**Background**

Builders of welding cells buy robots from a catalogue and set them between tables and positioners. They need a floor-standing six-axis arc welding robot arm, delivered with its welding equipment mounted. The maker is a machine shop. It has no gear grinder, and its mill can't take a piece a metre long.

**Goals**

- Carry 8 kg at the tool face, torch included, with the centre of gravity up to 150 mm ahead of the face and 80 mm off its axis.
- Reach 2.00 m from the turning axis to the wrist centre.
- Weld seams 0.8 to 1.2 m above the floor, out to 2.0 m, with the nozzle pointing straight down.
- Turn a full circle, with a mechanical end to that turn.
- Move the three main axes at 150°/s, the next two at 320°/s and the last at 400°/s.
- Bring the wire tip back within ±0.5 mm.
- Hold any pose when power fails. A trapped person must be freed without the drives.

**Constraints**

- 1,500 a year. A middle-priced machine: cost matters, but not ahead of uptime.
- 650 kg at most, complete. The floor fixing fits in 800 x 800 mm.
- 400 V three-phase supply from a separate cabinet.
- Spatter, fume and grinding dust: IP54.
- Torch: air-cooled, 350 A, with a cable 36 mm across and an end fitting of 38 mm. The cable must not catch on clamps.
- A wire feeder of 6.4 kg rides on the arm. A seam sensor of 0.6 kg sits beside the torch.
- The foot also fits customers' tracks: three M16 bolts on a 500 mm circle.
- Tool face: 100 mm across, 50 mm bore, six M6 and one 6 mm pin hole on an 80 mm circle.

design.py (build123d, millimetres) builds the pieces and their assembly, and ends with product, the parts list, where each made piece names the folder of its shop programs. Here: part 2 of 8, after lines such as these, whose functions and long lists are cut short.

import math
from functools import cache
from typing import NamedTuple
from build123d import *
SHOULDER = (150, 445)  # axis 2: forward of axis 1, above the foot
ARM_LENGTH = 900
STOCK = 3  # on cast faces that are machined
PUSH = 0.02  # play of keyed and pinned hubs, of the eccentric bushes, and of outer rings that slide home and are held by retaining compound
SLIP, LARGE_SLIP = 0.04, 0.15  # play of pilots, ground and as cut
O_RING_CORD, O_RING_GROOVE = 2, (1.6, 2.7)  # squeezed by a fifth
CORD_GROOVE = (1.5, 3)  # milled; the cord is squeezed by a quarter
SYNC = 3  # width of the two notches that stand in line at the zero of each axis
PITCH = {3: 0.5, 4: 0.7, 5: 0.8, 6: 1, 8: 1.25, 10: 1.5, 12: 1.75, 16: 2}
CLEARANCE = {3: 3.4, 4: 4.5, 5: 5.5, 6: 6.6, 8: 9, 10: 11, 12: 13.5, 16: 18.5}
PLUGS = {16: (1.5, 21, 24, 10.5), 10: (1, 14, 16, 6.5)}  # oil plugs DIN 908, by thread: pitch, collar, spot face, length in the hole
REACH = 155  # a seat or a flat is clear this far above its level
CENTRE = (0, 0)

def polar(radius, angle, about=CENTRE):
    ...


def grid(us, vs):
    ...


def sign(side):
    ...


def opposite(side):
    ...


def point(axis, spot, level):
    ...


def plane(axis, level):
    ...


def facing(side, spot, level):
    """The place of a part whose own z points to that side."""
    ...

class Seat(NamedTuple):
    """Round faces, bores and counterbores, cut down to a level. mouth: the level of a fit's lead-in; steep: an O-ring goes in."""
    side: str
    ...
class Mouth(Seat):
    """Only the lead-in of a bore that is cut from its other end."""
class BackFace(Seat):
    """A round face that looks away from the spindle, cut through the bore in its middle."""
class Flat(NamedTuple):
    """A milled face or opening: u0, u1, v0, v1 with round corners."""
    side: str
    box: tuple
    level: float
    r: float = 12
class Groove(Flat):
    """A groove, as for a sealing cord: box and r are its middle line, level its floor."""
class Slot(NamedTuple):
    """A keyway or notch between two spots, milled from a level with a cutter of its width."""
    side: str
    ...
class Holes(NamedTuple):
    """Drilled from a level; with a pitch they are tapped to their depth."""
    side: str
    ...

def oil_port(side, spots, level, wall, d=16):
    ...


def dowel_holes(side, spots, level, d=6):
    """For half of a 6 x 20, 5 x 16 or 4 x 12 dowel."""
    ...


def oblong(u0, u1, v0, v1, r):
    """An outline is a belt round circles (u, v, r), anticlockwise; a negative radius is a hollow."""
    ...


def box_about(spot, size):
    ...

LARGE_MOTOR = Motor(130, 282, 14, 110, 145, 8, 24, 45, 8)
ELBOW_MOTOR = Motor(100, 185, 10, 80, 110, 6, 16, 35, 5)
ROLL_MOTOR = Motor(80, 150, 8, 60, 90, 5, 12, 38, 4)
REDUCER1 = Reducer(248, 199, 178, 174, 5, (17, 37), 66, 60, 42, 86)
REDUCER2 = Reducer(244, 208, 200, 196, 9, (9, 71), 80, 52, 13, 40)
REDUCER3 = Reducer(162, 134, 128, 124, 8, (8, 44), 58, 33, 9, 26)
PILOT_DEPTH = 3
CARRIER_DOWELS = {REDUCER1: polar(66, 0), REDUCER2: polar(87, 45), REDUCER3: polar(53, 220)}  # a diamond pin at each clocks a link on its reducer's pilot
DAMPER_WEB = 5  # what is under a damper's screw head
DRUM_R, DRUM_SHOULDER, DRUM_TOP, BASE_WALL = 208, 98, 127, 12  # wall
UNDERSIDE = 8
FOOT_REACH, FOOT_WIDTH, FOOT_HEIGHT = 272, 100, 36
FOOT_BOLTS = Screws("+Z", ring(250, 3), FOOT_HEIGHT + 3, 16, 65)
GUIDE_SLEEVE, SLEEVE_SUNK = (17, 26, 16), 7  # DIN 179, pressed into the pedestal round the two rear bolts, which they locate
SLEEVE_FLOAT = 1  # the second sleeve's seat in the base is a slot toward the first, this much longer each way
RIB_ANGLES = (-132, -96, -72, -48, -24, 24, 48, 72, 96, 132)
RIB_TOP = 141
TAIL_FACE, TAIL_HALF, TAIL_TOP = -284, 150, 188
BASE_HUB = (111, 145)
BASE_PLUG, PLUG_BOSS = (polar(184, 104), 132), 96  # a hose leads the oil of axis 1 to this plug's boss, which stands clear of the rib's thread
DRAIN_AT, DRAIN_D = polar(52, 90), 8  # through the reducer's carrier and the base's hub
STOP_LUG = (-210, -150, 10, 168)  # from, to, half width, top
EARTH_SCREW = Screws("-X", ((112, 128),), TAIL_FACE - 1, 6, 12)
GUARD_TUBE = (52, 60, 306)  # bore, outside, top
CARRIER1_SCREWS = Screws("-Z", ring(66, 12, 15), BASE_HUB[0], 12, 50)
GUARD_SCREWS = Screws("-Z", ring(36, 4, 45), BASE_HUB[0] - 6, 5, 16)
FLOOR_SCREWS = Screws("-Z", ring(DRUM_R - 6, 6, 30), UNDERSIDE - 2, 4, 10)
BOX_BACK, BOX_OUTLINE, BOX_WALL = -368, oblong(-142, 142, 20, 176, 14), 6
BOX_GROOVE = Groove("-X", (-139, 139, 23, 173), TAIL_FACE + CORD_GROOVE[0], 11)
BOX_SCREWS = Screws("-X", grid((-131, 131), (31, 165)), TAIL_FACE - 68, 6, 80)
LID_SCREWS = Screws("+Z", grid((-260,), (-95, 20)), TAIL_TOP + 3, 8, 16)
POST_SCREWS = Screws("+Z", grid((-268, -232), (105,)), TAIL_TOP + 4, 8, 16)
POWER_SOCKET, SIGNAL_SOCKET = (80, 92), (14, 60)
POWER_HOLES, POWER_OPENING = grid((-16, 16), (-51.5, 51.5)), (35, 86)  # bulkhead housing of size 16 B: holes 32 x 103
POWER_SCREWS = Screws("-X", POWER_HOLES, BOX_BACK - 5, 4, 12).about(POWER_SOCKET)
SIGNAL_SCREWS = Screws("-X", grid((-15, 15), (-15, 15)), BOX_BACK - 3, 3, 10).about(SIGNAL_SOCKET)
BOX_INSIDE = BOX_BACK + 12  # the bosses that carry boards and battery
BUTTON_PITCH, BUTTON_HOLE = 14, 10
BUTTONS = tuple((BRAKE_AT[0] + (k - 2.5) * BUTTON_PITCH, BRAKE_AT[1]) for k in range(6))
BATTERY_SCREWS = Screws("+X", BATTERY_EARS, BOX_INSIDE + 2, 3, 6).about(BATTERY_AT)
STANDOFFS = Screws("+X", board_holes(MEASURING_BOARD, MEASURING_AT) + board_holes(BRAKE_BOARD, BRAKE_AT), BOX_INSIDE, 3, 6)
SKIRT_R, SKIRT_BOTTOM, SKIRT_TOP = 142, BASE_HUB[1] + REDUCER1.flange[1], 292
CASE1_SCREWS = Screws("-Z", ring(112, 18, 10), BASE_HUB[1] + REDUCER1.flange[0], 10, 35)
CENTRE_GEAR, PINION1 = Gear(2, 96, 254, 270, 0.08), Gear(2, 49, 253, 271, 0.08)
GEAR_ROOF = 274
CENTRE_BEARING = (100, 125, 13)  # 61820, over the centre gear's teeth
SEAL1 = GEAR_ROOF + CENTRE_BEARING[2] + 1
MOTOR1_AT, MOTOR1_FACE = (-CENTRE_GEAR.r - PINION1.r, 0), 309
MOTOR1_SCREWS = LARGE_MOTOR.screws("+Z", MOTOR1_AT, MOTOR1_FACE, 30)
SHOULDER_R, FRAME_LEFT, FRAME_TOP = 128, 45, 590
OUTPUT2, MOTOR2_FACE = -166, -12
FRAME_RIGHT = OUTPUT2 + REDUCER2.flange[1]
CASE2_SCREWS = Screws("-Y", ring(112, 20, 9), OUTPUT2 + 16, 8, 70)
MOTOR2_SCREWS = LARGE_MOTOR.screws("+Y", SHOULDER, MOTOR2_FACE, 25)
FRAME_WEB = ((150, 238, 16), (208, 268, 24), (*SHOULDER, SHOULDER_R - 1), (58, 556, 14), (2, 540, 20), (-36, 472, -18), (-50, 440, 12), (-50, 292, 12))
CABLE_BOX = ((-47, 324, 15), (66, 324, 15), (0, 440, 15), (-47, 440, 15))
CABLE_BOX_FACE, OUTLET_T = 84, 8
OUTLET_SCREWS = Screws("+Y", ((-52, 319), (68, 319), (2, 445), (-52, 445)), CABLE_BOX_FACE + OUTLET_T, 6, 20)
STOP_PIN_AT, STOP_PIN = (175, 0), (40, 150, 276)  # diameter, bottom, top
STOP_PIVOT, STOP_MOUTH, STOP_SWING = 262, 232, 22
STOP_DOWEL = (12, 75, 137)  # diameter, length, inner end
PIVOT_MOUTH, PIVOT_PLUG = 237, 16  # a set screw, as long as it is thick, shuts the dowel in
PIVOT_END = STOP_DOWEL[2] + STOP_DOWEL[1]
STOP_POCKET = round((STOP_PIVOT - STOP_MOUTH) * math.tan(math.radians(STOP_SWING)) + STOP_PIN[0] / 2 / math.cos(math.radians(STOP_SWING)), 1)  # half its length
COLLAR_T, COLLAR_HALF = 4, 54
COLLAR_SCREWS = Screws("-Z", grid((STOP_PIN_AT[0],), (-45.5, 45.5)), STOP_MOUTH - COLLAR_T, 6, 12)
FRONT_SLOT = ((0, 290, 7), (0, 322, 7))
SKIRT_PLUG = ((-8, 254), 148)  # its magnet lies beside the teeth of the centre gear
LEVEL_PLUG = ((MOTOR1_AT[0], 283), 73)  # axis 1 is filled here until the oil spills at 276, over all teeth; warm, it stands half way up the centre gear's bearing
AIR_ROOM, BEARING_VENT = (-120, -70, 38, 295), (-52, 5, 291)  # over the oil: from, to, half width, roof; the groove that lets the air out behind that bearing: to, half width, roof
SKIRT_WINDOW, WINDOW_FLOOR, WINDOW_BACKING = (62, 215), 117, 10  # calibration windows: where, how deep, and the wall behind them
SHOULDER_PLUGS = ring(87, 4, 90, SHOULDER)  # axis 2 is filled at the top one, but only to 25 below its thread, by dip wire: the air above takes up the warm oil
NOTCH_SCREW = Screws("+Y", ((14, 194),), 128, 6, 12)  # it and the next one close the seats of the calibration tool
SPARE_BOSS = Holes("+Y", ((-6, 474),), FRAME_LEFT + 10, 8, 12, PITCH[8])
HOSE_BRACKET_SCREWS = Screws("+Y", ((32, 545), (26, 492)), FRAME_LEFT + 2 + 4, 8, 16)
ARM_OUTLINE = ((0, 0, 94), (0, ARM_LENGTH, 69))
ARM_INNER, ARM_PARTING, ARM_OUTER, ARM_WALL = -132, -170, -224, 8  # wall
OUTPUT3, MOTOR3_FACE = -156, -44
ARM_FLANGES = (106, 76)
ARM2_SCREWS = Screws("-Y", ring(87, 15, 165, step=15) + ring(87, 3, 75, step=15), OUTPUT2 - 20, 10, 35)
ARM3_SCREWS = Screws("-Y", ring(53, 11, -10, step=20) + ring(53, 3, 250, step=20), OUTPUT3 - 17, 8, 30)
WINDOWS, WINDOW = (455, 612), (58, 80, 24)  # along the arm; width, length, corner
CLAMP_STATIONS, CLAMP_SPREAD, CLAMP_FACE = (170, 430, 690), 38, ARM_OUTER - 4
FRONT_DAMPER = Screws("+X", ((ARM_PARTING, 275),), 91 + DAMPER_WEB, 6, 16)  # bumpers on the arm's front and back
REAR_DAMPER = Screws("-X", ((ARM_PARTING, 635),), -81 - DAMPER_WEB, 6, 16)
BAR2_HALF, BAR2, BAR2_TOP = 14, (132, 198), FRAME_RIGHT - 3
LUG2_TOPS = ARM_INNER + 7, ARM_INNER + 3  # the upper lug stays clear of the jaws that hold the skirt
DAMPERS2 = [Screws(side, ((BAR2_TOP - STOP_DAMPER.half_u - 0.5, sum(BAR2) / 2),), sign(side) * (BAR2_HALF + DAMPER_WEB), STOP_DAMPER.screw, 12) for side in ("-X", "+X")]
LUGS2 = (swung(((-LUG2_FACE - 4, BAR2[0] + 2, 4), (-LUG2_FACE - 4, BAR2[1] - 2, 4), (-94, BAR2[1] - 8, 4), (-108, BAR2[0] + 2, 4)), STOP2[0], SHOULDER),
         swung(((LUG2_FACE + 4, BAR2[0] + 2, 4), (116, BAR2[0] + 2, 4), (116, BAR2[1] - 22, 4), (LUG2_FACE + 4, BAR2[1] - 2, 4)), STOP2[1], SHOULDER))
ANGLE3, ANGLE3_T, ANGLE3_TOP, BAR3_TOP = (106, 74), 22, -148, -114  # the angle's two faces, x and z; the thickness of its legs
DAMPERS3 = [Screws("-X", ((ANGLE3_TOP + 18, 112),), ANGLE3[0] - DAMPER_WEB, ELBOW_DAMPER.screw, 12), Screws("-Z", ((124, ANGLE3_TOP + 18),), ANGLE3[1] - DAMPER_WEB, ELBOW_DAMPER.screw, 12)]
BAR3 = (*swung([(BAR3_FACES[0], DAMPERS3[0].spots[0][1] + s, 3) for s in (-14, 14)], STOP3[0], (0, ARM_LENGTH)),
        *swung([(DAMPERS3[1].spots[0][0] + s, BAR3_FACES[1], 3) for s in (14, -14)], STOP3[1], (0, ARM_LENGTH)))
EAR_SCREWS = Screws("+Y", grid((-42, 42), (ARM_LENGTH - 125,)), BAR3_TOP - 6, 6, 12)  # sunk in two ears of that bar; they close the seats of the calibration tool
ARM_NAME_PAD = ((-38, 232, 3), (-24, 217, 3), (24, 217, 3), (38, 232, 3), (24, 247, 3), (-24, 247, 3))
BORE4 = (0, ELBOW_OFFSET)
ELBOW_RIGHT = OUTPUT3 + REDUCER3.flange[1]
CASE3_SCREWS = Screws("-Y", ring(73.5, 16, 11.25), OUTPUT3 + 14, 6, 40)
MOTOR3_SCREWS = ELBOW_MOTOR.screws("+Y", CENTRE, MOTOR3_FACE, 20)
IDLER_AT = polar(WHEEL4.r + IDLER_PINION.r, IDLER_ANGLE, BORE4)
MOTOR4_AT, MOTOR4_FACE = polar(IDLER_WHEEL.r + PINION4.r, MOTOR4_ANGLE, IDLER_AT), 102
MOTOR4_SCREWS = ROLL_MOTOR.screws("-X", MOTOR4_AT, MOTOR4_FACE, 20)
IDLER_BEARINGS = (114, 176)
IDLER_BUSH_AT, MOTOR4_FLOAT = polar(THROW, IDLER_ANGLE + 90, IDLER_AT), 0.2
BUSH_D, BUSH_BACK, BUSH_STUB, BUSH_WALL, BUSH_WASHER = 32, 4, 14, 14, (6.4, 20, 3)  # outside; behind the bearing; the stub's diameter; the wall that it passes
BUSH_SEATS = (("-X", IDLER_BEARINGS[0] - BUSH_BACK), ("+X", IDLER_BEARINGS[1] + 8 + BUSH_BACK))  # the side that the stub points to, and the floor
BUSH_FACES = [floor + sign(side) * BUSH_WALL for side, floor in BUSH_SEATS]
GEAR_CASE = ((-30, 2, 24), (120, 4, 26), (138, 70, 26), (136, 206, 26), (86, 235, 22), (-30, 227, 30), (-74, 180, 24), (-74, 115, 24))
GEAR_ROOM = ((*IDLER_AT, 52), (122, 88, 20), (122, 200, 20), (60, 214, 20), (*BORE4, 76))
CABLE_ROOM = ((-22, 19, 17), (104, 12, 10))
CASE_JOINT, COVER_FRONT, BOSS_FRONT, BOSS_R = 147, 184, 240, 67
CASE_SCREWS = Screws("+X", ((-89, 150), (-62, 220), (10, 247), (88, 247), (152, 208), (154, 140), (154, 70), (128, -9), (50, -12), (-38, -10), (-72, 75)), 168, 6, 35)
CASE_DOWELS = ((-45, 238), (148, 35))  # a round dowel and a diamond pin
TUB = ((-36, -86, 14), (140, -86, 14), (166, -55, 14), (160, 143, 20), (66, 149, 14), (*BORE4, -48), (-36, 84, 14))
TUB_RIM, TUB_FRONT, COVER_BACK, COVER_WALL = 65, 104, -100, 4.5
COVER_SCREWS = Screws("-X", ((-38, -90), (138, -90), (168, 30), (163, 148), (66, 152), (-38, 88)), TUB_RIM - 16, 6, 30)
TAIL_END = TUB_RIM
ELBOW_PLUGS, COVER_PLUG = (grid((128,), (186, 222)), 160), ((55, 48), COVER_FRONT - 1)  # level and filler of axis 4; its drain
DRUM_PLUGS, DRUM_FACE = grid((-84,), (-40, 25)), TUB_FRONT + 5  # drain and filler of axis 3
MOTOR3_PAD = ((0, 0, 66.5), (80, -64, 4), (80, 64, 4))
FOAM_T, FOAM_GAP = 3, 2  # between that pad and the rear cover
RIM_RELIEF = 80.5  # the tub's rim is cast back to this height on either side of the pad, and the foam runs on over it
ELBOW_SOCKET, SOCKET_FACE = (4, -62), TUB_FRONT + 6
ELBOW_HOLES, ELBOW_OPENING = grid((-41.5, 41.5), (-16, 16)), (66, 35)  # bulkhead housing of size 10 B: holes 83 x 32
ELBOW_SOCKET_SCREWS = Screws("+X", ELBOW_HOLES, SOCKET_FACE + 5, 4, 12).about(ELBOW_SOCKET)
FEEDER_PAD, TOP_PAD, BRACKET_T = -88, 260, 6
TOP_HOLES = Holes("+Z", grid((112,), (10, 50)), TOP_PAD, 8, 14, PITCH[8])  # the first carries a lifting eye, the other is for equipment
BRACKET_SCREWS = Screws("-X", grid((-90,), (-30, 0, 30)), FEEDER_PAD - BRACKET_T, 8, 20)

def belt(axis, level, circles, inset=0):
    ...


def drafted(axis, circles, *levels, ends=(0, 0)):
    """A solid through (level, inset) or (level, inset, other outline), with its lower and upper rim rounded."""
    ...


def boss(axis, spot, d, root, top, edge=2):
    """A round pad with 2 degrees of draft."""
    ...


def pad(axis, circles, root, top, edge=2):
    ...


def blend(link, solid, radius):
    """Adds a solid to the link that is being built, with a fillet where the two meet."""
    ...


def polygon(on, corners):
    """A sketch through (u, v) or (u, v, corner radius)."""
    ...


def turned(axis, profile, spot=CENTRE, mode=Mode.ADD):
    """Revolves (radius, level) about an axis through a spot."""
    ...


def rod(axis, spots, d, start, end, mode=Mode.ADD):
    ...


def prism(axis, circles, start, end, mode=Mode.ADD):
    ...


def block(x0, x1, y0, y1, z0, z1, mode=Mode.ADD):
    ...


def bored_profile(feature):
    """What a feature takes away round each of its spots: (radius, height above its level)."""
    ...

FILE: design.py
def cutters(feature):
    """The solids that a feature takes away."""
    if isinstance(feature, BackFace):
        return cutters(Seat(opposite(feature.side), *feature[1:]))
    with BuildPart() as cutter:
        if isinstance(feature, Groove):
            for inset, mode in ((-CORD_GROOVE[1] / 2, Mode.ADD), (CORD_GROOVE[1] / 2, Mode.SUBTRACT)):
                extrude(belt(feature.side, feature.level, oblong(*feature.box, feature.r), inset), CORD_GROOVE[0] + 1, dir=point(feature.side, CENTRE, sign(feature.side)), mode=mode)
        elif isinstance(feature, Flat):
            prism(feature.side, oblong(*feature.box, feature.r), feature.level, feature.level + sign(feature.side) * REACH)
        elif isinstance(feature, Slot):
            prism(feature.side, [(*spot, feature.d / 2) for spot in feature.spots], feature.level - sign(feature.side) * feature.depth, feature.level + sign(feature.side) * STOCK)
        else:
            turned("Z", bored_profile(feature))
    return [cutter.part] if isinstance(feature, (Flat, Slot)) else [facing(feature.side, spot, feature.level) * cutter.part for spot in feature.spots]


def machine(features):
    """Takes milled faces, seats and holes out of the piece that is being built: first the faces, then the holes."""
    for kinds in ((Flat, Seat), (Holes, Slot)):
        if tools := [tool for feature in features if isinstance(feature, kinds) for tool in cutters(feature)]:
            add(tools, mode=Mode.SUBTRACT)


def flank(module, teeth, backlash):
    """One flank of an involute tooth from root to tip: (radius, degrees from the tooth's middle)."""
    r, pressure = module * teeth / 2, math.radians(20)
    base, root = r * math.cos(pressure), r - 1.25 * module
    involute = lambda radius: math.tan(math.acos(base / radius)) - math.acos(base / radius)
    half = (math.pi * module / 2 - backlash) / (2 * r) + involute(r)
    start = max(base, root)
    points = [(radius, math.degrees(half - involute(radius))) for radius in (start + (r + module - start) * f for f in (0, 0.15, 0.4, 0.7, 1))]
    return [(root, points[0][1])] * (root < base) + points


def toothed(axis, gear):
    """Cuts the teeth into a turned blank; one stands on the first cross axis."""
    side, step = flank(gear.module, gear.teeth, gear.backlash), 360 / gear.teeth
    fall, rise = [polar(radius, angle) for radius, angle in side], [polar(radius, step - angle) for radius, angle in side]
    with BuildPart(mode=Mode.PRIVATE) as gap:
        with BuildSketch(plane(axis, gear.start - 1)):
            with BuildLine():
                for points in (fall, rise):
                    Spline(*points[-5:])
                    if len(points) > 5:
                        Line(*points[:2])
                Polyline(fall[-1], polar(gear.tip + 1, step / 2), rise[-1])
                Line(fall[0], rise[0])
            make_face()
        extrude(amount=gear.end - gear.start + 2, dir=point(axis, CENTRE, 1))
    add([Rot(*point(axis, CENTRE, k * step)) * gap.part for k in range(gear.teeth)], mode=Mode.SUBTRACT)


def sheet_piece(sheet):
    """A blank on z = 0 with its bent legs."""
    t = sheet.t
    with BuildPart() as piece:
        extrude(polygon(Plane.XY, sheet.corners), t, dir=(0, 0, 1))
        for x, y, d in sheet.holes:
            rod("Z", ((x, y),), d, 0, t, Mode.SUBTRACT)
        for leg in sheet.flanges:
            edge = Vector(leg.b) - Vector(leg.a)
            out, up = edge.normalized().cross(Vector(0, 0, 1)), Vector(0, 0, leg.way)
            root = Vector(*leg.a, t if leg.way < 0 else 0)
            with BuildSketch(Plane(root, x_dir=out, z_dir=out.cross(up))) as section:
                with BuildLine():
                    RadiusArc((0, 0), (2 * t, 2 * t), -2 * t)
                    Polyline((2 * t, 2 * t), (2 * t, 2 * t + leg.length), (t, 2 * t + leg.length), (t, 2 * t))
                    RadiusArc((t, 2 * t), (0, t), t)
                    Line((0, t), (0, 0))
                make_face()
            extrude(section.sketch, edge.length, dir=edge)
            for along, high, d in leg.holes:
                with Locations(Plane(root + edge.normalized() * along + up * (2 * t + high) + out * 1.5 * t, z_dir=out)):
                    Cylinder(d / 2, t + 0.2, mode=Mode.SUBTRACT)
    return piece.part


def casting(blank, room, cuts):
    with BuildPart() as piece:
        add(blank)
        for core in room:
            add(core, mode=Mode.SUBTRACT)
        machine(cuts)
    return piece.part


# ================================================================ castings: the blank with its stock, the cored room, the cuts
@cache
def base_blank():
    parting = UNDERSIDE - STOCK
    with BuildPart() as foot:
        half = FOOT_WIDTH / 2
        add(drafted("Z", oblong(150, FOOT_REACH, -half - 3, half + 3, 10), (parting, 0), (DRUM_TOP - 1, 3)))
        extrude(polygon(Plane.XZ, ((FOOT_REACH - 12, FOOT_HEIGHT + 2), (300, FOOT_HEIGHT + 2), (300, 140), (DRUM_R - 44, 140))), 60, both=True, mode=Mode.SUBTRACT)
        add(drafted("Z", oblong(120, 300, 17 - half, half - 17, 10), (FOOT_HEIGHT + 2, 0), (140, -2.5)), mode=Mode.SUBTRACT)
        cheeks = foot.faces().filter_by(lambda face: min(face.normal_at().X, face.normal_at().Z) > 0.5)
        fillet(cheeks.edges().filter_by(lambda edge: edge.length > 60), 4)
        add(drafted("Z", oblong(DRUM_R + 8, FOOT_REACH - 2, 3 - half, half - 3, 8), (-STOCK, 1), (parting, 0)))
    with BuildPart() as tail:
        add(drafted("Z", oblong(TAIL_FACE - STOCK - 3, -100, -TAIL_HALF - 2, TAIL_HALF + 2, 8), (parting, 0), (TAIL_TOP + STOCK, 3)))
        slope = ((-128, 104), (-158, 108, 10), (-200, TAIL_TOP + 8), (-90, TAIL_TOP + 8), (-90, 104))
        extrude(polygon(Plane.XZ, slope), 170, both=True, mode=Mode.SUBTRACT)
        turned("Z", ((0, 120), (204, 120), (207, 200), (0, 200)), mode=Mode.SUBTRACT)  # the stop pin's way
        fillet(tail.edges().filter_by(lambda edge: abs(edge.center().Y) > 145 and edge.center().Z > 100 and abs((edge % 0.5).X) > 0.3 and edge.center().X > -280), 6)
    with BuildPart() as blank:
        turned("Z", ((0, parting), (DRUM_R + 1, parting), (DRUM_R - 1, DRUM_SHOULDER, 12), (DRUM_R - 20, DRUM_TOP, 6), (99, DRUM_TOP, 5),
                     (96, BASE_HUB[1] + PILOT_DEPTH + STOCK), (0, BASE_HUB[1] + PILOT_DEPTH + STOCK)))
        blend(blank, [Rot(0, 0, a) * foot.part for a in (0, 120, 240)], 10)
        add(tail.part)
        for side in (1, -1):  # the ears beside the rear feet
            add(Rot(0, 0, 120 * side) * pad("Z", ((228, 44 * side, 6), (258, 44 * side, 6), (254, 76 * side, 6))[::side], parting, FOOT_HEIGHT - 2))
        add(pad("Z", oblong(*STOP_LUG[:2], -STOP_LUG[2], STOP_LUG[2], 4), 110, STOP_LUG[3], 2))
        blend(blank, [Rot(0, 0, a) * pad("Z", oblong(90, DRUM_R - 21, -10, 10, 3), DRUM_TOP - 6, RIB_TOP, 2) for a in RIB_ANGLES], 5)
        blend(blank, boss("Z", BASE_PLUG[0], 27, 100, BASE_PLUG[1] + 2), 3)
    return blank.part


@cache
def base_room():
    inner, roof = DRUM_R - BASE_WALL, DRUM_TOP - 14
    with BuildPart() as room:
        turned("Z", ((0, -30), (inner - 1, -30), (inner, UNDERSIDE - STOCK), (inner - 1, DRUM_SHOULDER - 4, 8), (inner - 14, roof, 8), (96, roof, 4),
                     (90, BASE_HUB[0] - STOCK), (26, BASE_HUB[0] - STOCK), (25, 175), (0, 175)))
        prism("X", oblong(-120, 120, 30, 96, 16), -140, -220)
        prism("X", oblong(-122, 122, 28, TAIL_TOP - 24, 22), -216, TAIL_FACE - 40)
        prism("Y", ((-222, 46, 12), (-170, 46, 12), (-170, 84, 12), (-222, 90, 12)), -112, 112)
        rod("X", EARTH_SCREW.spots, 24, TAIL_FACE - 6, TAIL_FACE + 24, Mode.SUBTRACT)
        rod("Z", BASE_PLUG[:1], 26, PLUG_BOSS - 2, DRUM_TOP, Mode.SUBTRACT)
    return (room.part,)


RIB_HOLES = Holes("+Z", tuple(polar(170, a) for a in RIB_ANGLES), RIB_TOP, 8, 31, PITCH[8])  # for stops that narrow the range of axis 1; set screws close them
BASE_CUTS = [
    Slot("-Z", grid((FOOT_REACH + 6, FOOT_REACH - 1), (0,)), 0, 16, 12), *[Slot("-Z", grid((226,), (60 * side, 52 * side)), 0, 16, 12) for side in (1, -1)],  # pry notches
    *[cut for spots in (FOOT_BOLTS.spots[:1], FOOT_BOLTS.spots[1:]) for cut in (Seat("-Z", spots, 120, 0), Holes("-Z", spots, 0, CLEARANCE[16], FOOT_HEIGHT + 3))],
    Seat("-Z", FOOT_BOLTS.spots[1:2], GUIDE_SLEEVE[1] + SLIP, GUIDE_SLEEVE[2] - SLEEVE_SUNK + 1, 0),
    Flat("-Z", box_about(FOOT_BOLTS.spots[2], (GUIDE_SLEEVE[1] + SLIP, GUIDE_SLEEVE[1] + 2 * SLEEVE_FLOAT)), GUIDE_SLEEVE[2] - SLEEVE_SUNK + 1, GUIDE_SLEEVE[1] / 2),
    Seat("-Z", (CENTRE,), 2 * DRUM_R + 6, UNDERSIDE), FLOOR_SCREWS.tapped(UNDERSIDE),
    Seat("-Z", (CENTRE,), 160, BASE_HUB[0]), GUARD_SCREWS.tapped(BASE_HUB[0]), CARRIER1_SCREWS.clear(BASE_HUB[1] + 7),
    Seat("-Z", BASE_PLUG[:1], 17, PLUG_BOSS), *[Holes("-Z", (spot,), level, 10, 9, PLUGS[10][0]) for spot, level in ((DRAIN_AT, BASE_HUB[0]), (BASE_PLUG[0], PLUG_BOSS))],
    Seat("+Z", (CENTRE,), 200, BASE_HUB[1] + PILOT_DEPTH), Seat("+Z", (CENTRE,), REDUCER1.output, BASE_HUB[1], BASE_HUB[1] + PILOT_DEPTH),
    Seat("+Z", (CENTRE,), GUARD_TUBE[1], BASE_HUB[0] - 1, BASE_HUB[1]), Flat("+Z", (-310, -180, -170, 170), TAIL_TOP),
    Seat("+Z", FOOT_BOLTS.spots, 36, FOOT_HEIGHT), dowel_holes("+Z", (CARRIER_DOWELS[REDUCER1],), BASE_HUB[1]), Slot("+Z", grid((STOP_LUG[1] + 3, STOP_LUG[1] - 10), (0,)), STOP_LUG[3], SYNC, 3),
    Seat("+Z", (DRAIN_AT,), 14, BASE_HUB[1] - O_RING_GROOVE[0]), Holes("+Z", (DRAIN_AT,), BASE_HUB[1], DRAIN_D, 26), Holes("+Z", BASE_PLUG[:1], BASE_PLUG[1], DRAIN_D, 28),
    LID_SCREWS.tapped(TAIL_TOP), POST_SCREWS.tapped(TAIL_TOP), *oil_port("+Z", BASE_PLUG[:1], BASE_PLUG[1], 10),
    Flat("-X", (-170, 170, -20, 210), TAIL_FACE), BOX_GROOVE, BOX_SCREWS.tapped(TAIL_FACE), EARTH_SCREW.tapped(TAIL_FACE)]


def make_base():
    return casting(base_blank(), base_room(), BASE_CUTS + [RIB_HOLES])


@cache
def connector_box_blank():
    with BuildPart() as blank:
        add(drafted("X", BOX_OUTLINE, (BOX_BACK - 2, 2), (TAIL_FACE + STOCK, 0), ends=(4, 0)))
        for spot in grid((-146, 146), (46, 150)):  # flutes
            add(drafted("X", ((*spot, 5.2),), (BOX_BACK - 3, -2.3), (TAIL_FACE - 10, 0)), mode=Mode.SUBTRACT)
    return blank.part


@cache
def connector_box_room():
    with BuildPart() as room:
        add(drafted("X", BOX_OUTLINE, (BOX_BACK + 9, BOX_WALL + 2), (TAIL_FACE + STOCK, BOX_WALL), (TAIL_FACE + 25, BOX_WALL + 1)))
        rod("X", BOX_SCREWS.spots, 20, BOX_BACK, TAIL_FACE + 30, Mode.SUBTRACT)
        for spot in STANDOFFS.spots + BATTERY_SCREWS.spots:
            add(boss("X", spot, 8, BOX_BACK, BOX_INSIDE + 2, 0), mode=Mode.SUBTRACT)
    return (room.part,)


CONNECTOR_BOX_CUTS = [
    Flat("+X", (-160, 160, 0, 196), TAIL_FACE), Seat("+X", STANDOFFS.spots + BATTERY_SCREWS.spots, 10, BOX_INSIDE),
    STANDOFFS.tapped(BOX_INSIDE), BATTERY_SCREWS.tapped(BOX_INSIDE), BOX_SCREWS.clear_from(TAIL_FACE),
    Flat("-X", (-160, 160, 0, 196), BOX_BACK), BOX_SCREWS.sunk(13),
    Flat("-X", box_about(POWER_SOCKET, POWER_OPENING), BOX_BACK + 10, 6),
    Seat("-X", (SIGNAL_SOCKET,), 28, BOX_BACK + 10), Holes("-X", BUTTONS, BOX_BACK, BUTTON_HOLE, 10),
    POWER_SCREWS.tapped(BOX_BACK), SIGNAL_SCREWS.tapped(BOX_BACK)]


def make_connector_box():
    return casting(connector_box_blank(), connector_box_room(), CONNECTOR_BOX_CUTS)


def skirt_window(side, grow=0):
    return oblong(*box_about((-SKIRT_WINDOW[0] * side, SKIRT_WINDOW[1]), (22 + 2 * grow, 18 + 2 * grow)), 4 + grow)


@cache
def frame_blank():
    with BuildPart() as skirt:
        turned("Z", ((0, 170), (SKIRT_R - 1, 170), (SKIRT_R - 1, 271, 18), (116, SKIRT_TOP + 1, 24), (30, SKIRT_TOP + 8), (0, SKIRT_TOP + 8)))
        add(drafted("X", oblong(-160, 160, SKIRT_BOTTOM - 2 * STOCK, 330, 8), (-150, 3), (0, 0), (150, 3)), mode=Mode.INTERSECT)
    with BuildPart() as blank:
        add(drafted("Y", FRAME_WEB, (-76, 2), (0, 0), (FRAME_LEFT, 1.2), ends=(8, 8)))
        blend(blank, Rot(0, 0, 90) * skirt.part, 10)
        blend(blank, drafted("Y", ((*SHOULDER, SHOULDER_R + 1.5),), (FRAME_RIGHT - STOCK, 2), (0, 0), (FRAME_LEFT + 1, 1), ends=(0, 14)), 12)
        add(drafted("Y", oblong(MOTOR1_AT[0] - 70, -40, 242, MOTOR1_FACE + STOCK + 2, 10), (-70, 2), (0, 0), (70, 2), ends=(5, 5)))
        blend(blank, drafted("Y", oblong(-211, -159, 243, 259, 5), (-91, 2), (0, 0), (91, 2), ends=(2, 2)), 3)
        add(drafted("Y", oblong(95, 172, 540, FRAME_TOP + STOCK + 2, 8), (-80, 2), (0, 0), (14, 0.5), ends=(3, 3)))
        add(pad("Y", CABLE_BOX, 0, CABLE_BOX_FACE + STOCK, 0))
        blend(blank, boss("Y", SKIRT_PLUG[0], 32, 100, SKIRT_PLUG[1] + 2), 5)
        blend(blank, boss("Y", LEVEL_PLUG[0], 32, 40, LEVEL_PLUG[1] + 2), 3)
        for spot in HOSE_BRACKET_SCREWS.spots:
            add(boss("Y", spot, 20, 20, FRAME_LEFT + 4))
        add(boss("Y", SPARE_BOSS.spots[0], 19, 20, SPARE_BOSS.level + 2))
        for lug, top in zip(LUGS2, LUG2_TOPS):
            add(pad("Y", lug, -40, top))
        add(drafted("Y", oblong(135, 215, STOP_MOUTH - STOCK - 2, 252, 6), (-COLLAR_HALF - 3, 1.5), (0, 0), (COLLAR_HALF + 3, 1.5), ends=(2, 2)))  # round the stop pin
        add(drafted("Y", oblong(200, PIVOT_MOUTH, STOP_PIVOT - 16, STOP_PIVOT + 16, 3), (-26, 0.7), (0, 0), (26, 0.7), ends=(2, 2)))
        with BuildPart():  # the skirt's name pad
            add(pad("Y", ((31, 218, 2), (41, 206, 2), (67, 206, 2), (77, 218, 2), (67, 230, 2), (41, 230, 2)), 100, 150, 0))
            rod("Z", (CENTRE,), 2 * SKIRT_R + 1, 200, 240, Mode.INTERSECT)
        for side in (1, -1):  # calibration windows and notches in the skirt
            add(pad("Y", skirt_window(side), 150 * side, WINDOW_FLOOR * side, 0), mode=Mode.SUBTRACT)
            add(pad("Y", ((14, 160, 12), (14, 196, 12)), 150 * side, 129 * side, 0), mode=Mode.SUBTRACT)
    return blank.part


@cache
def frame_room():
    wall = 11
    with BuildPart() as gears:
        inner = REDUCER1.pilot / 2 - STOCK
        turned("Z", ((0, 150), (inner, 150), (inner, 212), (SKIRT_R - 17, 218, 5), (SKIRT_R - 18, 262, 6), (110, GEAR_ROOF - 2), (0, GEAR_ROOF - 2)))
        turned("Z", ((0, PINION1.start - 3), (PINION1.tip + 3, PINION1.start - 3, 2), (PINION1.tip + 3, 290), (50, 296), (50, 340), (0, 340)), MOTOR1_AT)
        prism("Z", oblong(*AIR_ROOM[:2], -AIR_ROOM[2], AIR_ROOM[2], 6), CENTRE_GEAR.end, AIR_ROOM[3])
        prism("Z", oblong(AIR_ROOM[0], BEARING_VENT[0], -BEARING_VENT[1], BEARING_VENT[1], 4), CENTRE_GEAR.end, BEARING_VENT[2])
        for side in (1, -1):
            prism("Y", skirt_window(side, WINDOW_BACKING), (WINDOW_FLOOR - WINDOW_BACKING) * side, SKIRT_R * side, Mode.SUBTRACT)
    with BuildPart() as cables:
        hollow = ((-38, 310, 12), (218, 310, 12), (222, 340, 12), (40, 528, 12), (6, 528, 12), (-4, 440, -14), (-38, 424, 12))
        prism("Y", hollow, -76 + wall, FRAME_LEFT - wall)
        rod("Y", (SHOULDER,), 2 * SHOULDER_R - 10, -100, 100, Mode.SUBTRACT)
        rod("Y", HOSE_BRACKET_SCREWS.spots, 20, 22, 60, Mode.SUBTRACT)
        add(drafted("Y", LUGS2[0], (-76, -22), (-76 + 2 * wall, -8)), mode=Mode.SUBTRACT)  # backs the upper stop lug
        prism("Y", ((-32, 338, 16), (34, 338, 16), (-12, 422, 16), (-32, 422, 16)), 0, CABLE_BOX_FACE + 35)
        rod("Z", (CENTRE,), 96, SEAL1, SEAL1 + 15, Mode.SUBTRACT)
        rod("Z", (CENTRE,), 66, SEAL1 + 11, 330)
        prism("X", FRONT_SLOT, 200, 290)  # this core's second print
        rod("Y", ((220, 306),), 30, -7, 7)
    with BuildPart() as oil:
        turned("Y", ((0, FRAME_RIGHT - 35), (REDUCER2.pilot / 2 - STOCK, FRAME_RIGHT - 35), (REDUCER2.pilot / 2 - 2, MOTOR2_FACE - 22, 5), (51, MOTOR2_FACE - 22),
                     (51, MOTOR2_FACE + STOCK), (103, MOTOR2_FACE + STOCK, 2), (107, FRAME_LEFT + 1), (106, FRAME_LEFT + 30), (0, FRAME_LEFT + 30)), SHOULDER)
    return gears.part, cables.part, oil.part


TIE_HOLES = Holes("+Z", grid((-200, -170), (-81, 81)), 258, 6.6, 18)  # in the ledges that the dress pack is strapped to
PIVOT_HOLES = [Holes("+X", ((0, STOP_PIVOT),), PIVOT_MOUTH, STOP_DOWEL[0], PIVOT_MOUTH - STOP_DOWEL[2], reamed=True),
               Holes("+X", ((0, STOP_PIVOT),), PIVOT_MOUTH, PIVOT_PLUG, PIVOT_MOUTH - PIVOT_END + 2 * PITCH[PIVOT_PLUG], PITCH[PIVOT_PLUG])]

FRAME_CUTS = [
    Seat("-Z", (CENTRE,), 2 * SKIRT_R + 6, SKIRT_BOTTOM), Seat("-Z", (CENTRE,), REDUCER1.pilot, 215, SKIRT_BOTTOM, True), CASE1_SCREWS.tapped(SKIRT_BOTTOM),
    Seat("-Z", (CENTRE,), 140, GEAR_ROOF), Seat("-Z", (CENTRE,), CENTRE_BEARING[1] + PUSH, SEAL1 - 1, GEAR_ROOF), Seat("-Z", (CENTRE,), 116, SEAL1),
    Seat("-Z", (CENTRE,), 80, SEAL1 + 8, SEAL1), Seat("-Z", (CENTRE,), 64, SEAL1 + 12), Slot("-Z", grid((-SKIRT_R - 3, 8 - SKIRT_R), (0,)), SKIRT_BOTTOM, SYNC, 4),
    Flat("-Z", (STOP_PIN_AT[0] - 23, STOP_PIN_AT[0] + 55, -70, 70), STOP_MOUTH), COLLAR_SCREWS.tapped(STOP_MOUTH),
    Flat("-Z", (STOP_PIN_AT[0] - STOP_PIN[0] / 2 - 0.4, STOP_PIN_AT[0] + STOP_PIN[0] / 2 + 0.4, -STOP_POCKET, STOP_POCKET), STOP_PIN[2] + 8, STOP_PIN[0] / 2 - 1),
    Flat("+Z", (MOTOR1_AT[0] - 85, MOTOR1_AT[0] + 66, -85, 85), MOTOR1_FACE), Seat("+Z", (MOTOR1_AT,), LARGE_MOTOR.pilot, 292, MOTOR1_FACE, True), MOTOR1_SCREWS.tapped(MOTOR1_FACE),
    Flat("+Z", (80, 190, -95, 30), FRAME_TOP), Holes("+Z", grid((112, 156), (-66, -2)), FRAME_TOP, 8, 15, PITCH[8]),  # equipment holes
    Slot("+Z", grid((SHOULDER[0],), (-84, -76)), FRAME_TOP, SYNC, 3),
    Seat("-Y", (SHOULDER,), 2 * SHOULDER_R + 4, FRAME_RIGHT), Seat("-Y", (SHOULDER,), REDUCER2.pilot, FRAME_RIGHT + 14, FRAME_RIGHT, True), CASE2_SCREWS.about(SHOULDER).tapped(FRAME_RIGHT),
    Seat("-Y", (SHOULDER,), LARGE_MOTOR.pilot, MOTOR2_FACE + STOCK + 1),  # in one set-up with the reducer's pilot
    Seat("+Y", (SHOULDER,), 200, MOTOR2_FACE), Mouth("+Y", (SHOULDER,), LARGE_MOTOR.pilot, MOTOR2_FACE - 4, MOTOR2_FACE, True), MOTOR2_SCREWS.tapped(MOTOR2_FACE),
    Holes("+Y", SHOULDER_PLUGS, MOTOR2_FACE, 16, 27, PLUGS[16][0]),
    Seat("+Y", NOTCH_SCREW.spots, 14, NOTCH_SCREW.level), NOTCH_SCREW.tapped(NOTCH_SCREW.level), Seat("+Y", SPARE_BOSS.spots, 22, SPARE_BOSS.level), SPARE_BOSS,
    Flat("+Y", (-75, 95, 300, 470), CABLE_BOX_FACE), OUTLET_SCREWS.tapped(CABLE_BOX_FACE),
    *oil_port("+Y", SKIRT_PLUG[:1], SKIRT_PLUG[1], 28), *oil_port("+Y", LEVEL_PLUG[:1], LEVEL_PLUG[1], 24),
    Seat("+Y", HOSE_BRACKET_SCREWS.spots, 24, FRAME_LEFT + 2), HOSE_BRACKET_SCREWS.tapped(FRAME_LEFT + 2)]


def make_frame():
    return casting(frame_blank(), frame_room(), FRAME_CUTS + [TIE_HOLES, *PIVOT_HOLES])


def arm_section(inset):
    """The lower arm's bevelled box, or the room in it."""
    levels = ((ARM_OUTER + inset, 27 + inset / 2), (-197 + inset / 2, 0.8 + inset), (ARM_PARTING, inset), (-145 - inset / 2, 0.8 + inset), (ARM_INNER - inset, 15 + inset / 2))
    return drafted("Y", ARM_OUTLINE, *levels, ends=(5, 5))


def screw_recess(along, way, hub, floor):
    """The hollow round a hub in which the heads of its screws lie."""
    with BuildPart() as recess:
        add(drafted("Y", oblong(-135, 135, *sorted((along - way * 135, along + way * hub * 0.52)), 8), (ARM_OUTER - 5, -1), (floor, 0)))
        add(boss("Y", (0, along), 2 * hub - 3, floor + 1, ARM_OUTER - 6, 0), mode=Mode.SUBTRACT)
    return recess.part


@cache
def lower_arm_blank():
    ends = ((0, 1, OUTPUT2, ARM2_SCREWS, 75, REDUCER2), (ARM_LENGTH, -1, OUTPUT3, ARM3_SCREWS, 44, REDUCER3))
    with BuildPart() as blank:
        add(arm_section(0))
        add(drafted("Y", ARM_OUTLINE, (ARM_PARTING - 6, -1), (ARM_PARTING, -1.3), (ARM_PARTING + 6, -1)))  # the bead on the parting
        add(pad("Y", oblong(-BAR2_HALF - 2, BAR2_HALF + 2, *BAR2, 3), ARM_INNER - 4, BAR2_TOP))
        add(pad("Y", BAR3, ARM_PARTING, BAR3_TOP))
        add([boss("Y", spot, 22, ARM_INNER - 4, BAR3_TOP) for spot in EAR_SCREWS.spots])
        add(pad("Y", ARM_NAME_PAD, ARM_INNER - 4, ARM_INNER + 2, 1))
        for (along, way, face, screws, hub, reducer), r in zip(ends, ARM_FLANGES):
            rim = face + PILOT_DEPTH + STOCK
            add(screw_recess(along, way, hub, screws.level - 1), mode=Mode.SUBTRACT)
            add(drafted("Y", ((0, along, r),), (screws.level - 2, 0.6), (ARM_PARTING, 0), (rim + 1, 0.6), ends=(1.5, 0)))
            add(boss("Y", (0, along), reducer.d + 16, ARM_INNER + 2, rim, 0), mode=Mode.SUBTRACT)
        for along in CLAMP_STATIONS:
            blend(blank, pad("Y", ((-CLAMP_SPREAD, along, 10), (CLAMP_SPREAD, along, 10)), ARM_OUTER + 10, CLAMP_FACE - 2), 3)
        for damper in (FRONT_DAMPER, REAR_DAMPER):
            reach, along = sorted((sign(damper.side) * 60, damper.level - sign(damper.side) * 2)), damper.spots[0][1]
            add(drafted("Y", oblong(*reach, along - 32, along + 32, 4), (ARM_PARTING - 22, 0.8), (ARM_PARTING, 0), (ARM_PARTING + 22, 0.8)))
    return blank.part


@cache
def lower_arm_room():
    with BuildPart() as room:
        add(arm_section(ARM_WALL))
        for along, way, screws, hub, reducer in ((0, 1, ARM2_SCREWS, 75, REDUCER2), (ARM_LENGTH, -1, ARM3_SCREWS, 44, REDUCER3)):
            rod("Y", ((0, along),), reducer.d + 18 + 2 * ARM_WALL, screws.level - 2, ARM_INNER, Mode.SUBTRACT)
            add(screw_recess(along, way, hub - ARM_WALL, ARM_INNER).moved(Pos(0, 0, way * (ARM_WALL + 4))), mode=Mode.SUBTRACT)
        for damper in (FRONT_DAMPER, REAR_DAMPER):
            rod("X", damper.spots, 22, damper.level - sign(damper.side) * 26, damper.level, Mode.SUBTRACT)
        rod("Y", EAR_SCREWS.spots, 18, ARM_INNER - 14, ARM_INNER, Mode.SUBTRACT)
        for along in (BAR2[0] + 22, BAR2[1] - 8):  # two ribs across the inner wall carry the lower bar
            prism("X", oblong(ARM_INNER - 30, ARM_INNER, along - 5, along + 5, 4), -100, 100, Mode.SUBTRACT)
        for along in WINDOWS:
            add(pad("Y", oblong(3 - WINDOW[0] / 2, WINDOW[0] / 2 - 3, along + 3 - WINDOW[1] / 2, along + WINDOW[1] / 2 - 3, WINDOW[2] - 3), ARM_INNER - 15, ARM_INNER + 25, 0))
        add(pad("Y", ((-18, 84, 17), (18, 84, 17)), ARM_OUTER + 15, ARM_OUTER - 25, 0))  # tool openings
        add(pad("Y", ((-14, ARM_LENGTH - 53, 13), (14, ARM_LENGTH - 53, 13)), ARM_OUTER + 15, ARM_OUTER - 25, 0))
    return (room.part,)


LOWER_ARM_CUTS = [
    Seat("+Y", ((0, ARM_LENGTH),), 2 * ARM_FLANGES[1] + 18, OUTPUT3 + PILOT_DEPTH), Seat("+Y", ((0, ARM_LENGTH),), REDUCER3.output, OUTPUT3, OUTPUT3 + PILOT_DEPTH),
    ARM3_SCREWS.about((0, ARM_LENGTH)).clear_from(OUTPUT3),
    *[Flat("+Y", (-WINDOW[0] / 2, WINDOW[0] / 2, along - WINDOW[1] / 2, along + WINDOW[1] / 2), ARM_INNER - ARM_WALL - 1, WINDOW[2]) for along in WINDOWS],
    Seat("+Y", (CENTRE,), 2 * ARM_FLANGES[0] + 40, OUTPUT2 + PILOT_DEPTH), Seat("+Y", (CENTRE,), REDUCER2.output, OUTPUT2, OUTPUT2 + PILOT_DEPTH), ARM2_SCREWS.clear_from(OUTPUT2),
    dowel_holes("+Y", (CARRIER_DOWELS[REDUCER2],), OUTPUT2), dowel_holes("+Y", ((CARRIER_DOWELS[REDUCER3][0], CARRIER_DOWELS[REDUCER3][1] + ARM_LENGTH),), OUTPUT3),
    Slot("+Y", grid((0,), (BAR2[0] - 2, BAR2[1] + 2)), BAR2_TOP, SYNC, 2), Slot("+Y", grid((0,), (ARM_LENGTH - 108, ARM_LENGTH - 91)), BAR3_TOP, SYNC, 2),
    EAR_SCREWS.sunk(), EAR_SCREWS.tapped(EAR_SCREWS.level),
    *[Flat("+Y", (*sorted((side * BAR2_HALF, side * 70)), BAR2[0] - 14, BAR2[1] + 14), ARM_INNER + 0.5) for side in (1, -1)],
    Flat("+Y", (-50, 50, -135, 1.5 - ARM_FLANGES[0]), ARM2_SCREWS.level - 4),
    ARM2_SCREWS.sunk(), ARM3_SCREWS.about((0, ARM_LENGTH)).sunk(), Holes("-Y", ((0, -46),), ARM_OUTER, 16, ARM_WALL + 1),  # lets a dropped screw out
    *[Flat("-Y", (-60, 60, along - 16, along + 16), CLAMP_FACE) for along in CLAMP_STATIONS],
    Holes("-Y", grid((-CLAMP_SPREAD, CLAMP_SPREAD), CLAMP_STATIONS), CLAMP_FACE, 8, 18, PITCH[8]),  # the six equipment holes
    *[cut for d in (FRONT_DAMPER, REAR_DAMPER) for face in [d.level - sign(d.side) * DAMPER_WEB] for cut in
      (Flat(d.side, (ARM_PARTING - 36, ARM_PARTING + 36, d.spots[0][1] - 46, d.spots[0][1] + 46), face), d.tapped(face))]]

DAMPER2_HOLES, DAMPER3_HOLES = ([d.tapped(d.level - sign(d.side) * DAMPER_WEB) for d in dampers] for dampers in (DAMPERS2, DAMPERS3))


def make_lower_arm():
    return casting(lower_arm_blank(), lower_arm_room(), LOWER_ARM_CUTS + DAMPER2_HOLES)


@cache
def elbow_housing_blank():
    with BuildPart() as blank:
        add(drafted("X", GEAR_CASE, (TUB_FRONT - 16, 12), (TUB_FRONT - 2, 0.2), (TUB_FRONT, 0), (CASE_JOINT + STOCK, 0.9)))
        blend(blank, drafted("X", TUB, (TUB_RIM - STOCK, 0), (TUB_FRONT, -0.9)), 3)
        add(drafted("X", oblong(-70, 0, -RIM_RELIEF, RIM_RELIEF, 4), (TUB_RIM - 10, -0.5), (TUB_RIM + FOAM_GAP, 0)), mode=Mode.SUBTRACT)  # out of a cutter's reach, beside the drum
        add(boss("X", BORE4, 99, TUB_FRONT, TAIL_END - STOCK - 0.5, 0))
        with BuildPart(mode=Mode.PRIVATE) as drum:
            prism("Y", ((0, 0, 84), (TUB_FRONT - 0.5, -79, 8), (TUB_FRONT - 0.5, 79, 8)), ELBOW_RIGHT - 10, -40)
            add(drafted("X", oblong(ELBOW_RIGHT - 5.8, -51, -120, 120, 10), (-90, 3.4), (TUB_FRONT, 0), (TUB_FRONT + 9, 0.3)), mode=Mode.INTERSECT)
        with BuildPart(mode=Mode.PRIVATE) as motor_pad:
            prism("Y", MOTOR3_PAD, -60, -30)
            add(drafted("X", oblong(-80, MOTOR3_FACE + STOCK + 2.5, -120, 120, 10), (-70, 2.7), (TUB_FRONT - 19, 0)), mode=Mode.INTERSECT)
        add([drum.part, motor_pad.part, drafted("X", oblong(-60, -44, -82, 82, 4), (TUB_RIM + 2, 0.7), (TUB_FRONT, 0), (TUB_FRONT + 5, 0.2))])
        add(drafted("X", oblong(-6, 66, 240, TOP_PAD + STOCK + 1, 5), (TUB_FRONT - 6, 0.5), (TUB_FRONT, 0), (CASE_JOINT - 10, 0.9)))
        add(drafted("X", oblong(125, ELBOW_PLUGS[1] + STOCK, 204, 237, 8), (TUB_FRONT - 2, 0.1), (TUB_FRONT, 0), (CASE_JOINT + STOCK, 0.9)))  # round the filler
        add(drafted("X", None, (TUB_FRONT - 1, 0, oblong(140, 176, 13, 25, 2)), (TUB_FRONT + 26, 0.7, oblong(140, 153, 13, 25, 2))))  # gusset on the left side
        add(pad("X", oblong(-108, -62, -44, 44, 8), -40, FEEDER_PAD - STOCK, 0))
        add(pad("X", oblong(*box_about(ELBOW_SOCKET, (94, 50)), 6), TUB_FRONT, SOCKET_FACE + STOCK, 0))
        for top, front in ((134, ANGLE3[0] + ANGLE3_T), (ANGLE3[1] + ANGLE3_T, CASE_JOINT - 3)):  # the two legs of the stop angle
            add(drafted("X", oblong(ANGLE3_TOP, -66, ANGLE3[1] - STOCK - 1.5, top, 3), (ANGLE3[0] - STOCK, 0.2), (TUB_FRONT, 0), (front, 0.027 * (front - TUB_FRONT))))
    return blank.part


@cache
def elbow_housing_room():
    with BuildPart() as tub:
        add(drafted("X", TUB, (TUB_RIM - 30, 6), (TUB_RIM - STOCK, 5), (TUB_FRONT - 7, 6)))
        rod("X", COVER_SCREWS.spots, 18, 0, TUB_FRONT, Mode.SUBTRACT)
        block(0, TUB_FRONT, -60, MOTOR3_FACE + STOCK + 3, -69, 69, Mode.SUBTRACT)
        add(boss("X", IDLER_BUSH_AT, BUSH_WASHER[1] + 4, TUB_FRONT, BUSH_FACES[0] - 2, 0), mode=Mode.SUBTRACT)
        prism("X", CABLE_ROOM, 90, CASE_JOINT + 25)
    with BuildPart() as gears:
        add(drafted("X", GEAR_ROOM, (IDLER_BEARINGS[0] + 10, 0.7), (CASE_JOINT + STOCK, 0), (CASE_JOINT + 25, 0.7), ends=(3, 0)))
        rod("X", (BORE4,), 58, TAIL_END - 30, 130)
    with BuildPart() as oil:
        turned("Y", ((0, ELBOW_RIGHT - 30), (REDUCER3.pilot / 2 - STOCK, ELBOW_RIGHT - 30), (REDUCER3.pilot / 2 - 4, MOTOR3_FACE - 25), (52, MOTOR3_FACE - 19), (0, MOTOR3_FACE - 19)))
    return tub.part, gears.part, oil.part


def bush_seat(k, mouth):
    """For an idler bush: its seat, the room of its O-ring, the hole of its stub, and the face under its washer."""
    (out, floor), at = BUSH_SEATS[k], (IDLER_BUSH_AT,)
    return [Seat(opposite(out), at, BUSH_D, floor, mouth), Seat(opposite(out), at, BUSH_STUB + 6, floor + sign(out) * O_RING_GROOVE[0]),
            Holes(opposite(out), at, floor, BUSH_STUB + 0.5, BUSH_WALL + 3), Seat(out, at, BUSH_WASHER[1] + 2, BUSH_FACES[k])]


# Some tapping holes of each joint face go right through, for the screws that draw this face onto its fixture
CASE_FIXTURE, DRUM_FIXTURE = Holes("+X", CASE_SCREWS.spots[7:9], CASE_JOINT, 5, 52), Holes("-Y", CASE3_SCREWS.spots[5:7] + CASE3_SCREWS.spots[9:11], ELBOW_RIGHT, 5, 61)
ELBOW_HOUSING_CUTS = [
    Flat("+X", (-115, 180, -36, 275), CASE_JOINT), CASE_SCREWS.tapped(CASE_JOINT), CASE_FIXTURE, Holes("+X", CASE_DOWELS, CASE_JOINT, 6, 11, reamed=True),
    Seat("+X", (IDLER_AT,), 40, IDLER_BEARINGS[0] + 8), *bush_seat(0, IDLER_BEARINGS[0] + 8),
    Flat("+X", box_about(ELBOW_SOCKET, (116, 64)), SOCKET_FACE), Flat("+X", box_about(ELBOW_SOCKET, ELBOW_OPENING), TUB_FRONT - 9, 7), ELBOW_SOCKET_SCREWS.tapped(SOCKET_FACE),
    *oil_port("+X", DRUM_PLUGS, DRUM_FACE, 10), Holes("+X", DRUM_PLUGS, DRUM_FACE, 10, 68),
    Flat("-X", (-24, 195, -115, 200), TUB_RIM), Flat("-X", (-66, 10, -115, -80), TUB_RIM), Flat("-X", (-66, 10, 80, 200), TUB_RIM), COVER_SCREWS.tapped(TUB_RIM),
    Flat("-X", (MOTOR4_AT[0] - 43, MOTOR4_AT[0] + 43, MOTOR4_AT[1] - 43, MOTOR4_AT[1] + 43), MOTOR4_FACE, 7),
    Seat("-X", (MOTOR4_AT,), ROLL_MOTOR.pilot + MOTOR4_FLOAT, MOTOR4_FACE + 8, MOTOR4_FACE, True), Seat("-X", (MOTOR4_AT,), 28, 126), MOTOR4_SCREWS.tapped(MOTOR4_FACE),
    Seat("-X", (BORE4,), 75, TAIL_END + 8, TAIL_END), Seat("-X", (BORE4,), 63, 126),
    Flat("-X", (-122, -50, -58, 58), FEEDER_PAD), BRACKET_SCREWS.tapped(FEEDER_PAD),
    Flat("-Y", (-105, ANGLE3[0], -105, 150), ELBOW_RIGHT), Flat("-Y", (70, 165, -105, ANGLE3[1]), ELBOW_RIGHT), Slot("-Y", grid((0,), (-88, -83.5)), ELBOW_RIGHT, SYNC, 5),
    Seat("-Y", (CENTRE,), REDUCER3.pilot, ELBOW_RIGHT + 16, ELBOW_RIGHT, True), CASE3_SCREWS.tapped(ELBOW_RIGHT), DRUM_FIXTURE, Seat("-Y", (CENTRE,), ELBOW_MOTOR.pilot, MOTOR3_FACE + 4),
    Flat("+Y", (-110, 56, -110, 110), MOTOR3_FACE), Mouth("+Y", (CENTRE,), ELBOW_MOTOR.pilot, MOTOR3_FACE - 4, MOTOR3_FACE, True), MOTOR3_SCREWS.tapped(MOTOR3_FACE),
    *oil_port("+Y", *ELBOW_PLUGS, 26),
    Flat("+Z", (80, 160, -30, 90), TOP_PAD), TOP_HOLES]


def make_elbow_housing():
    return casting(elbow_housing_blank(), elbow_housing_room(), ELBOW_HOUSING_CUTS + DAMPER3_HOLES)
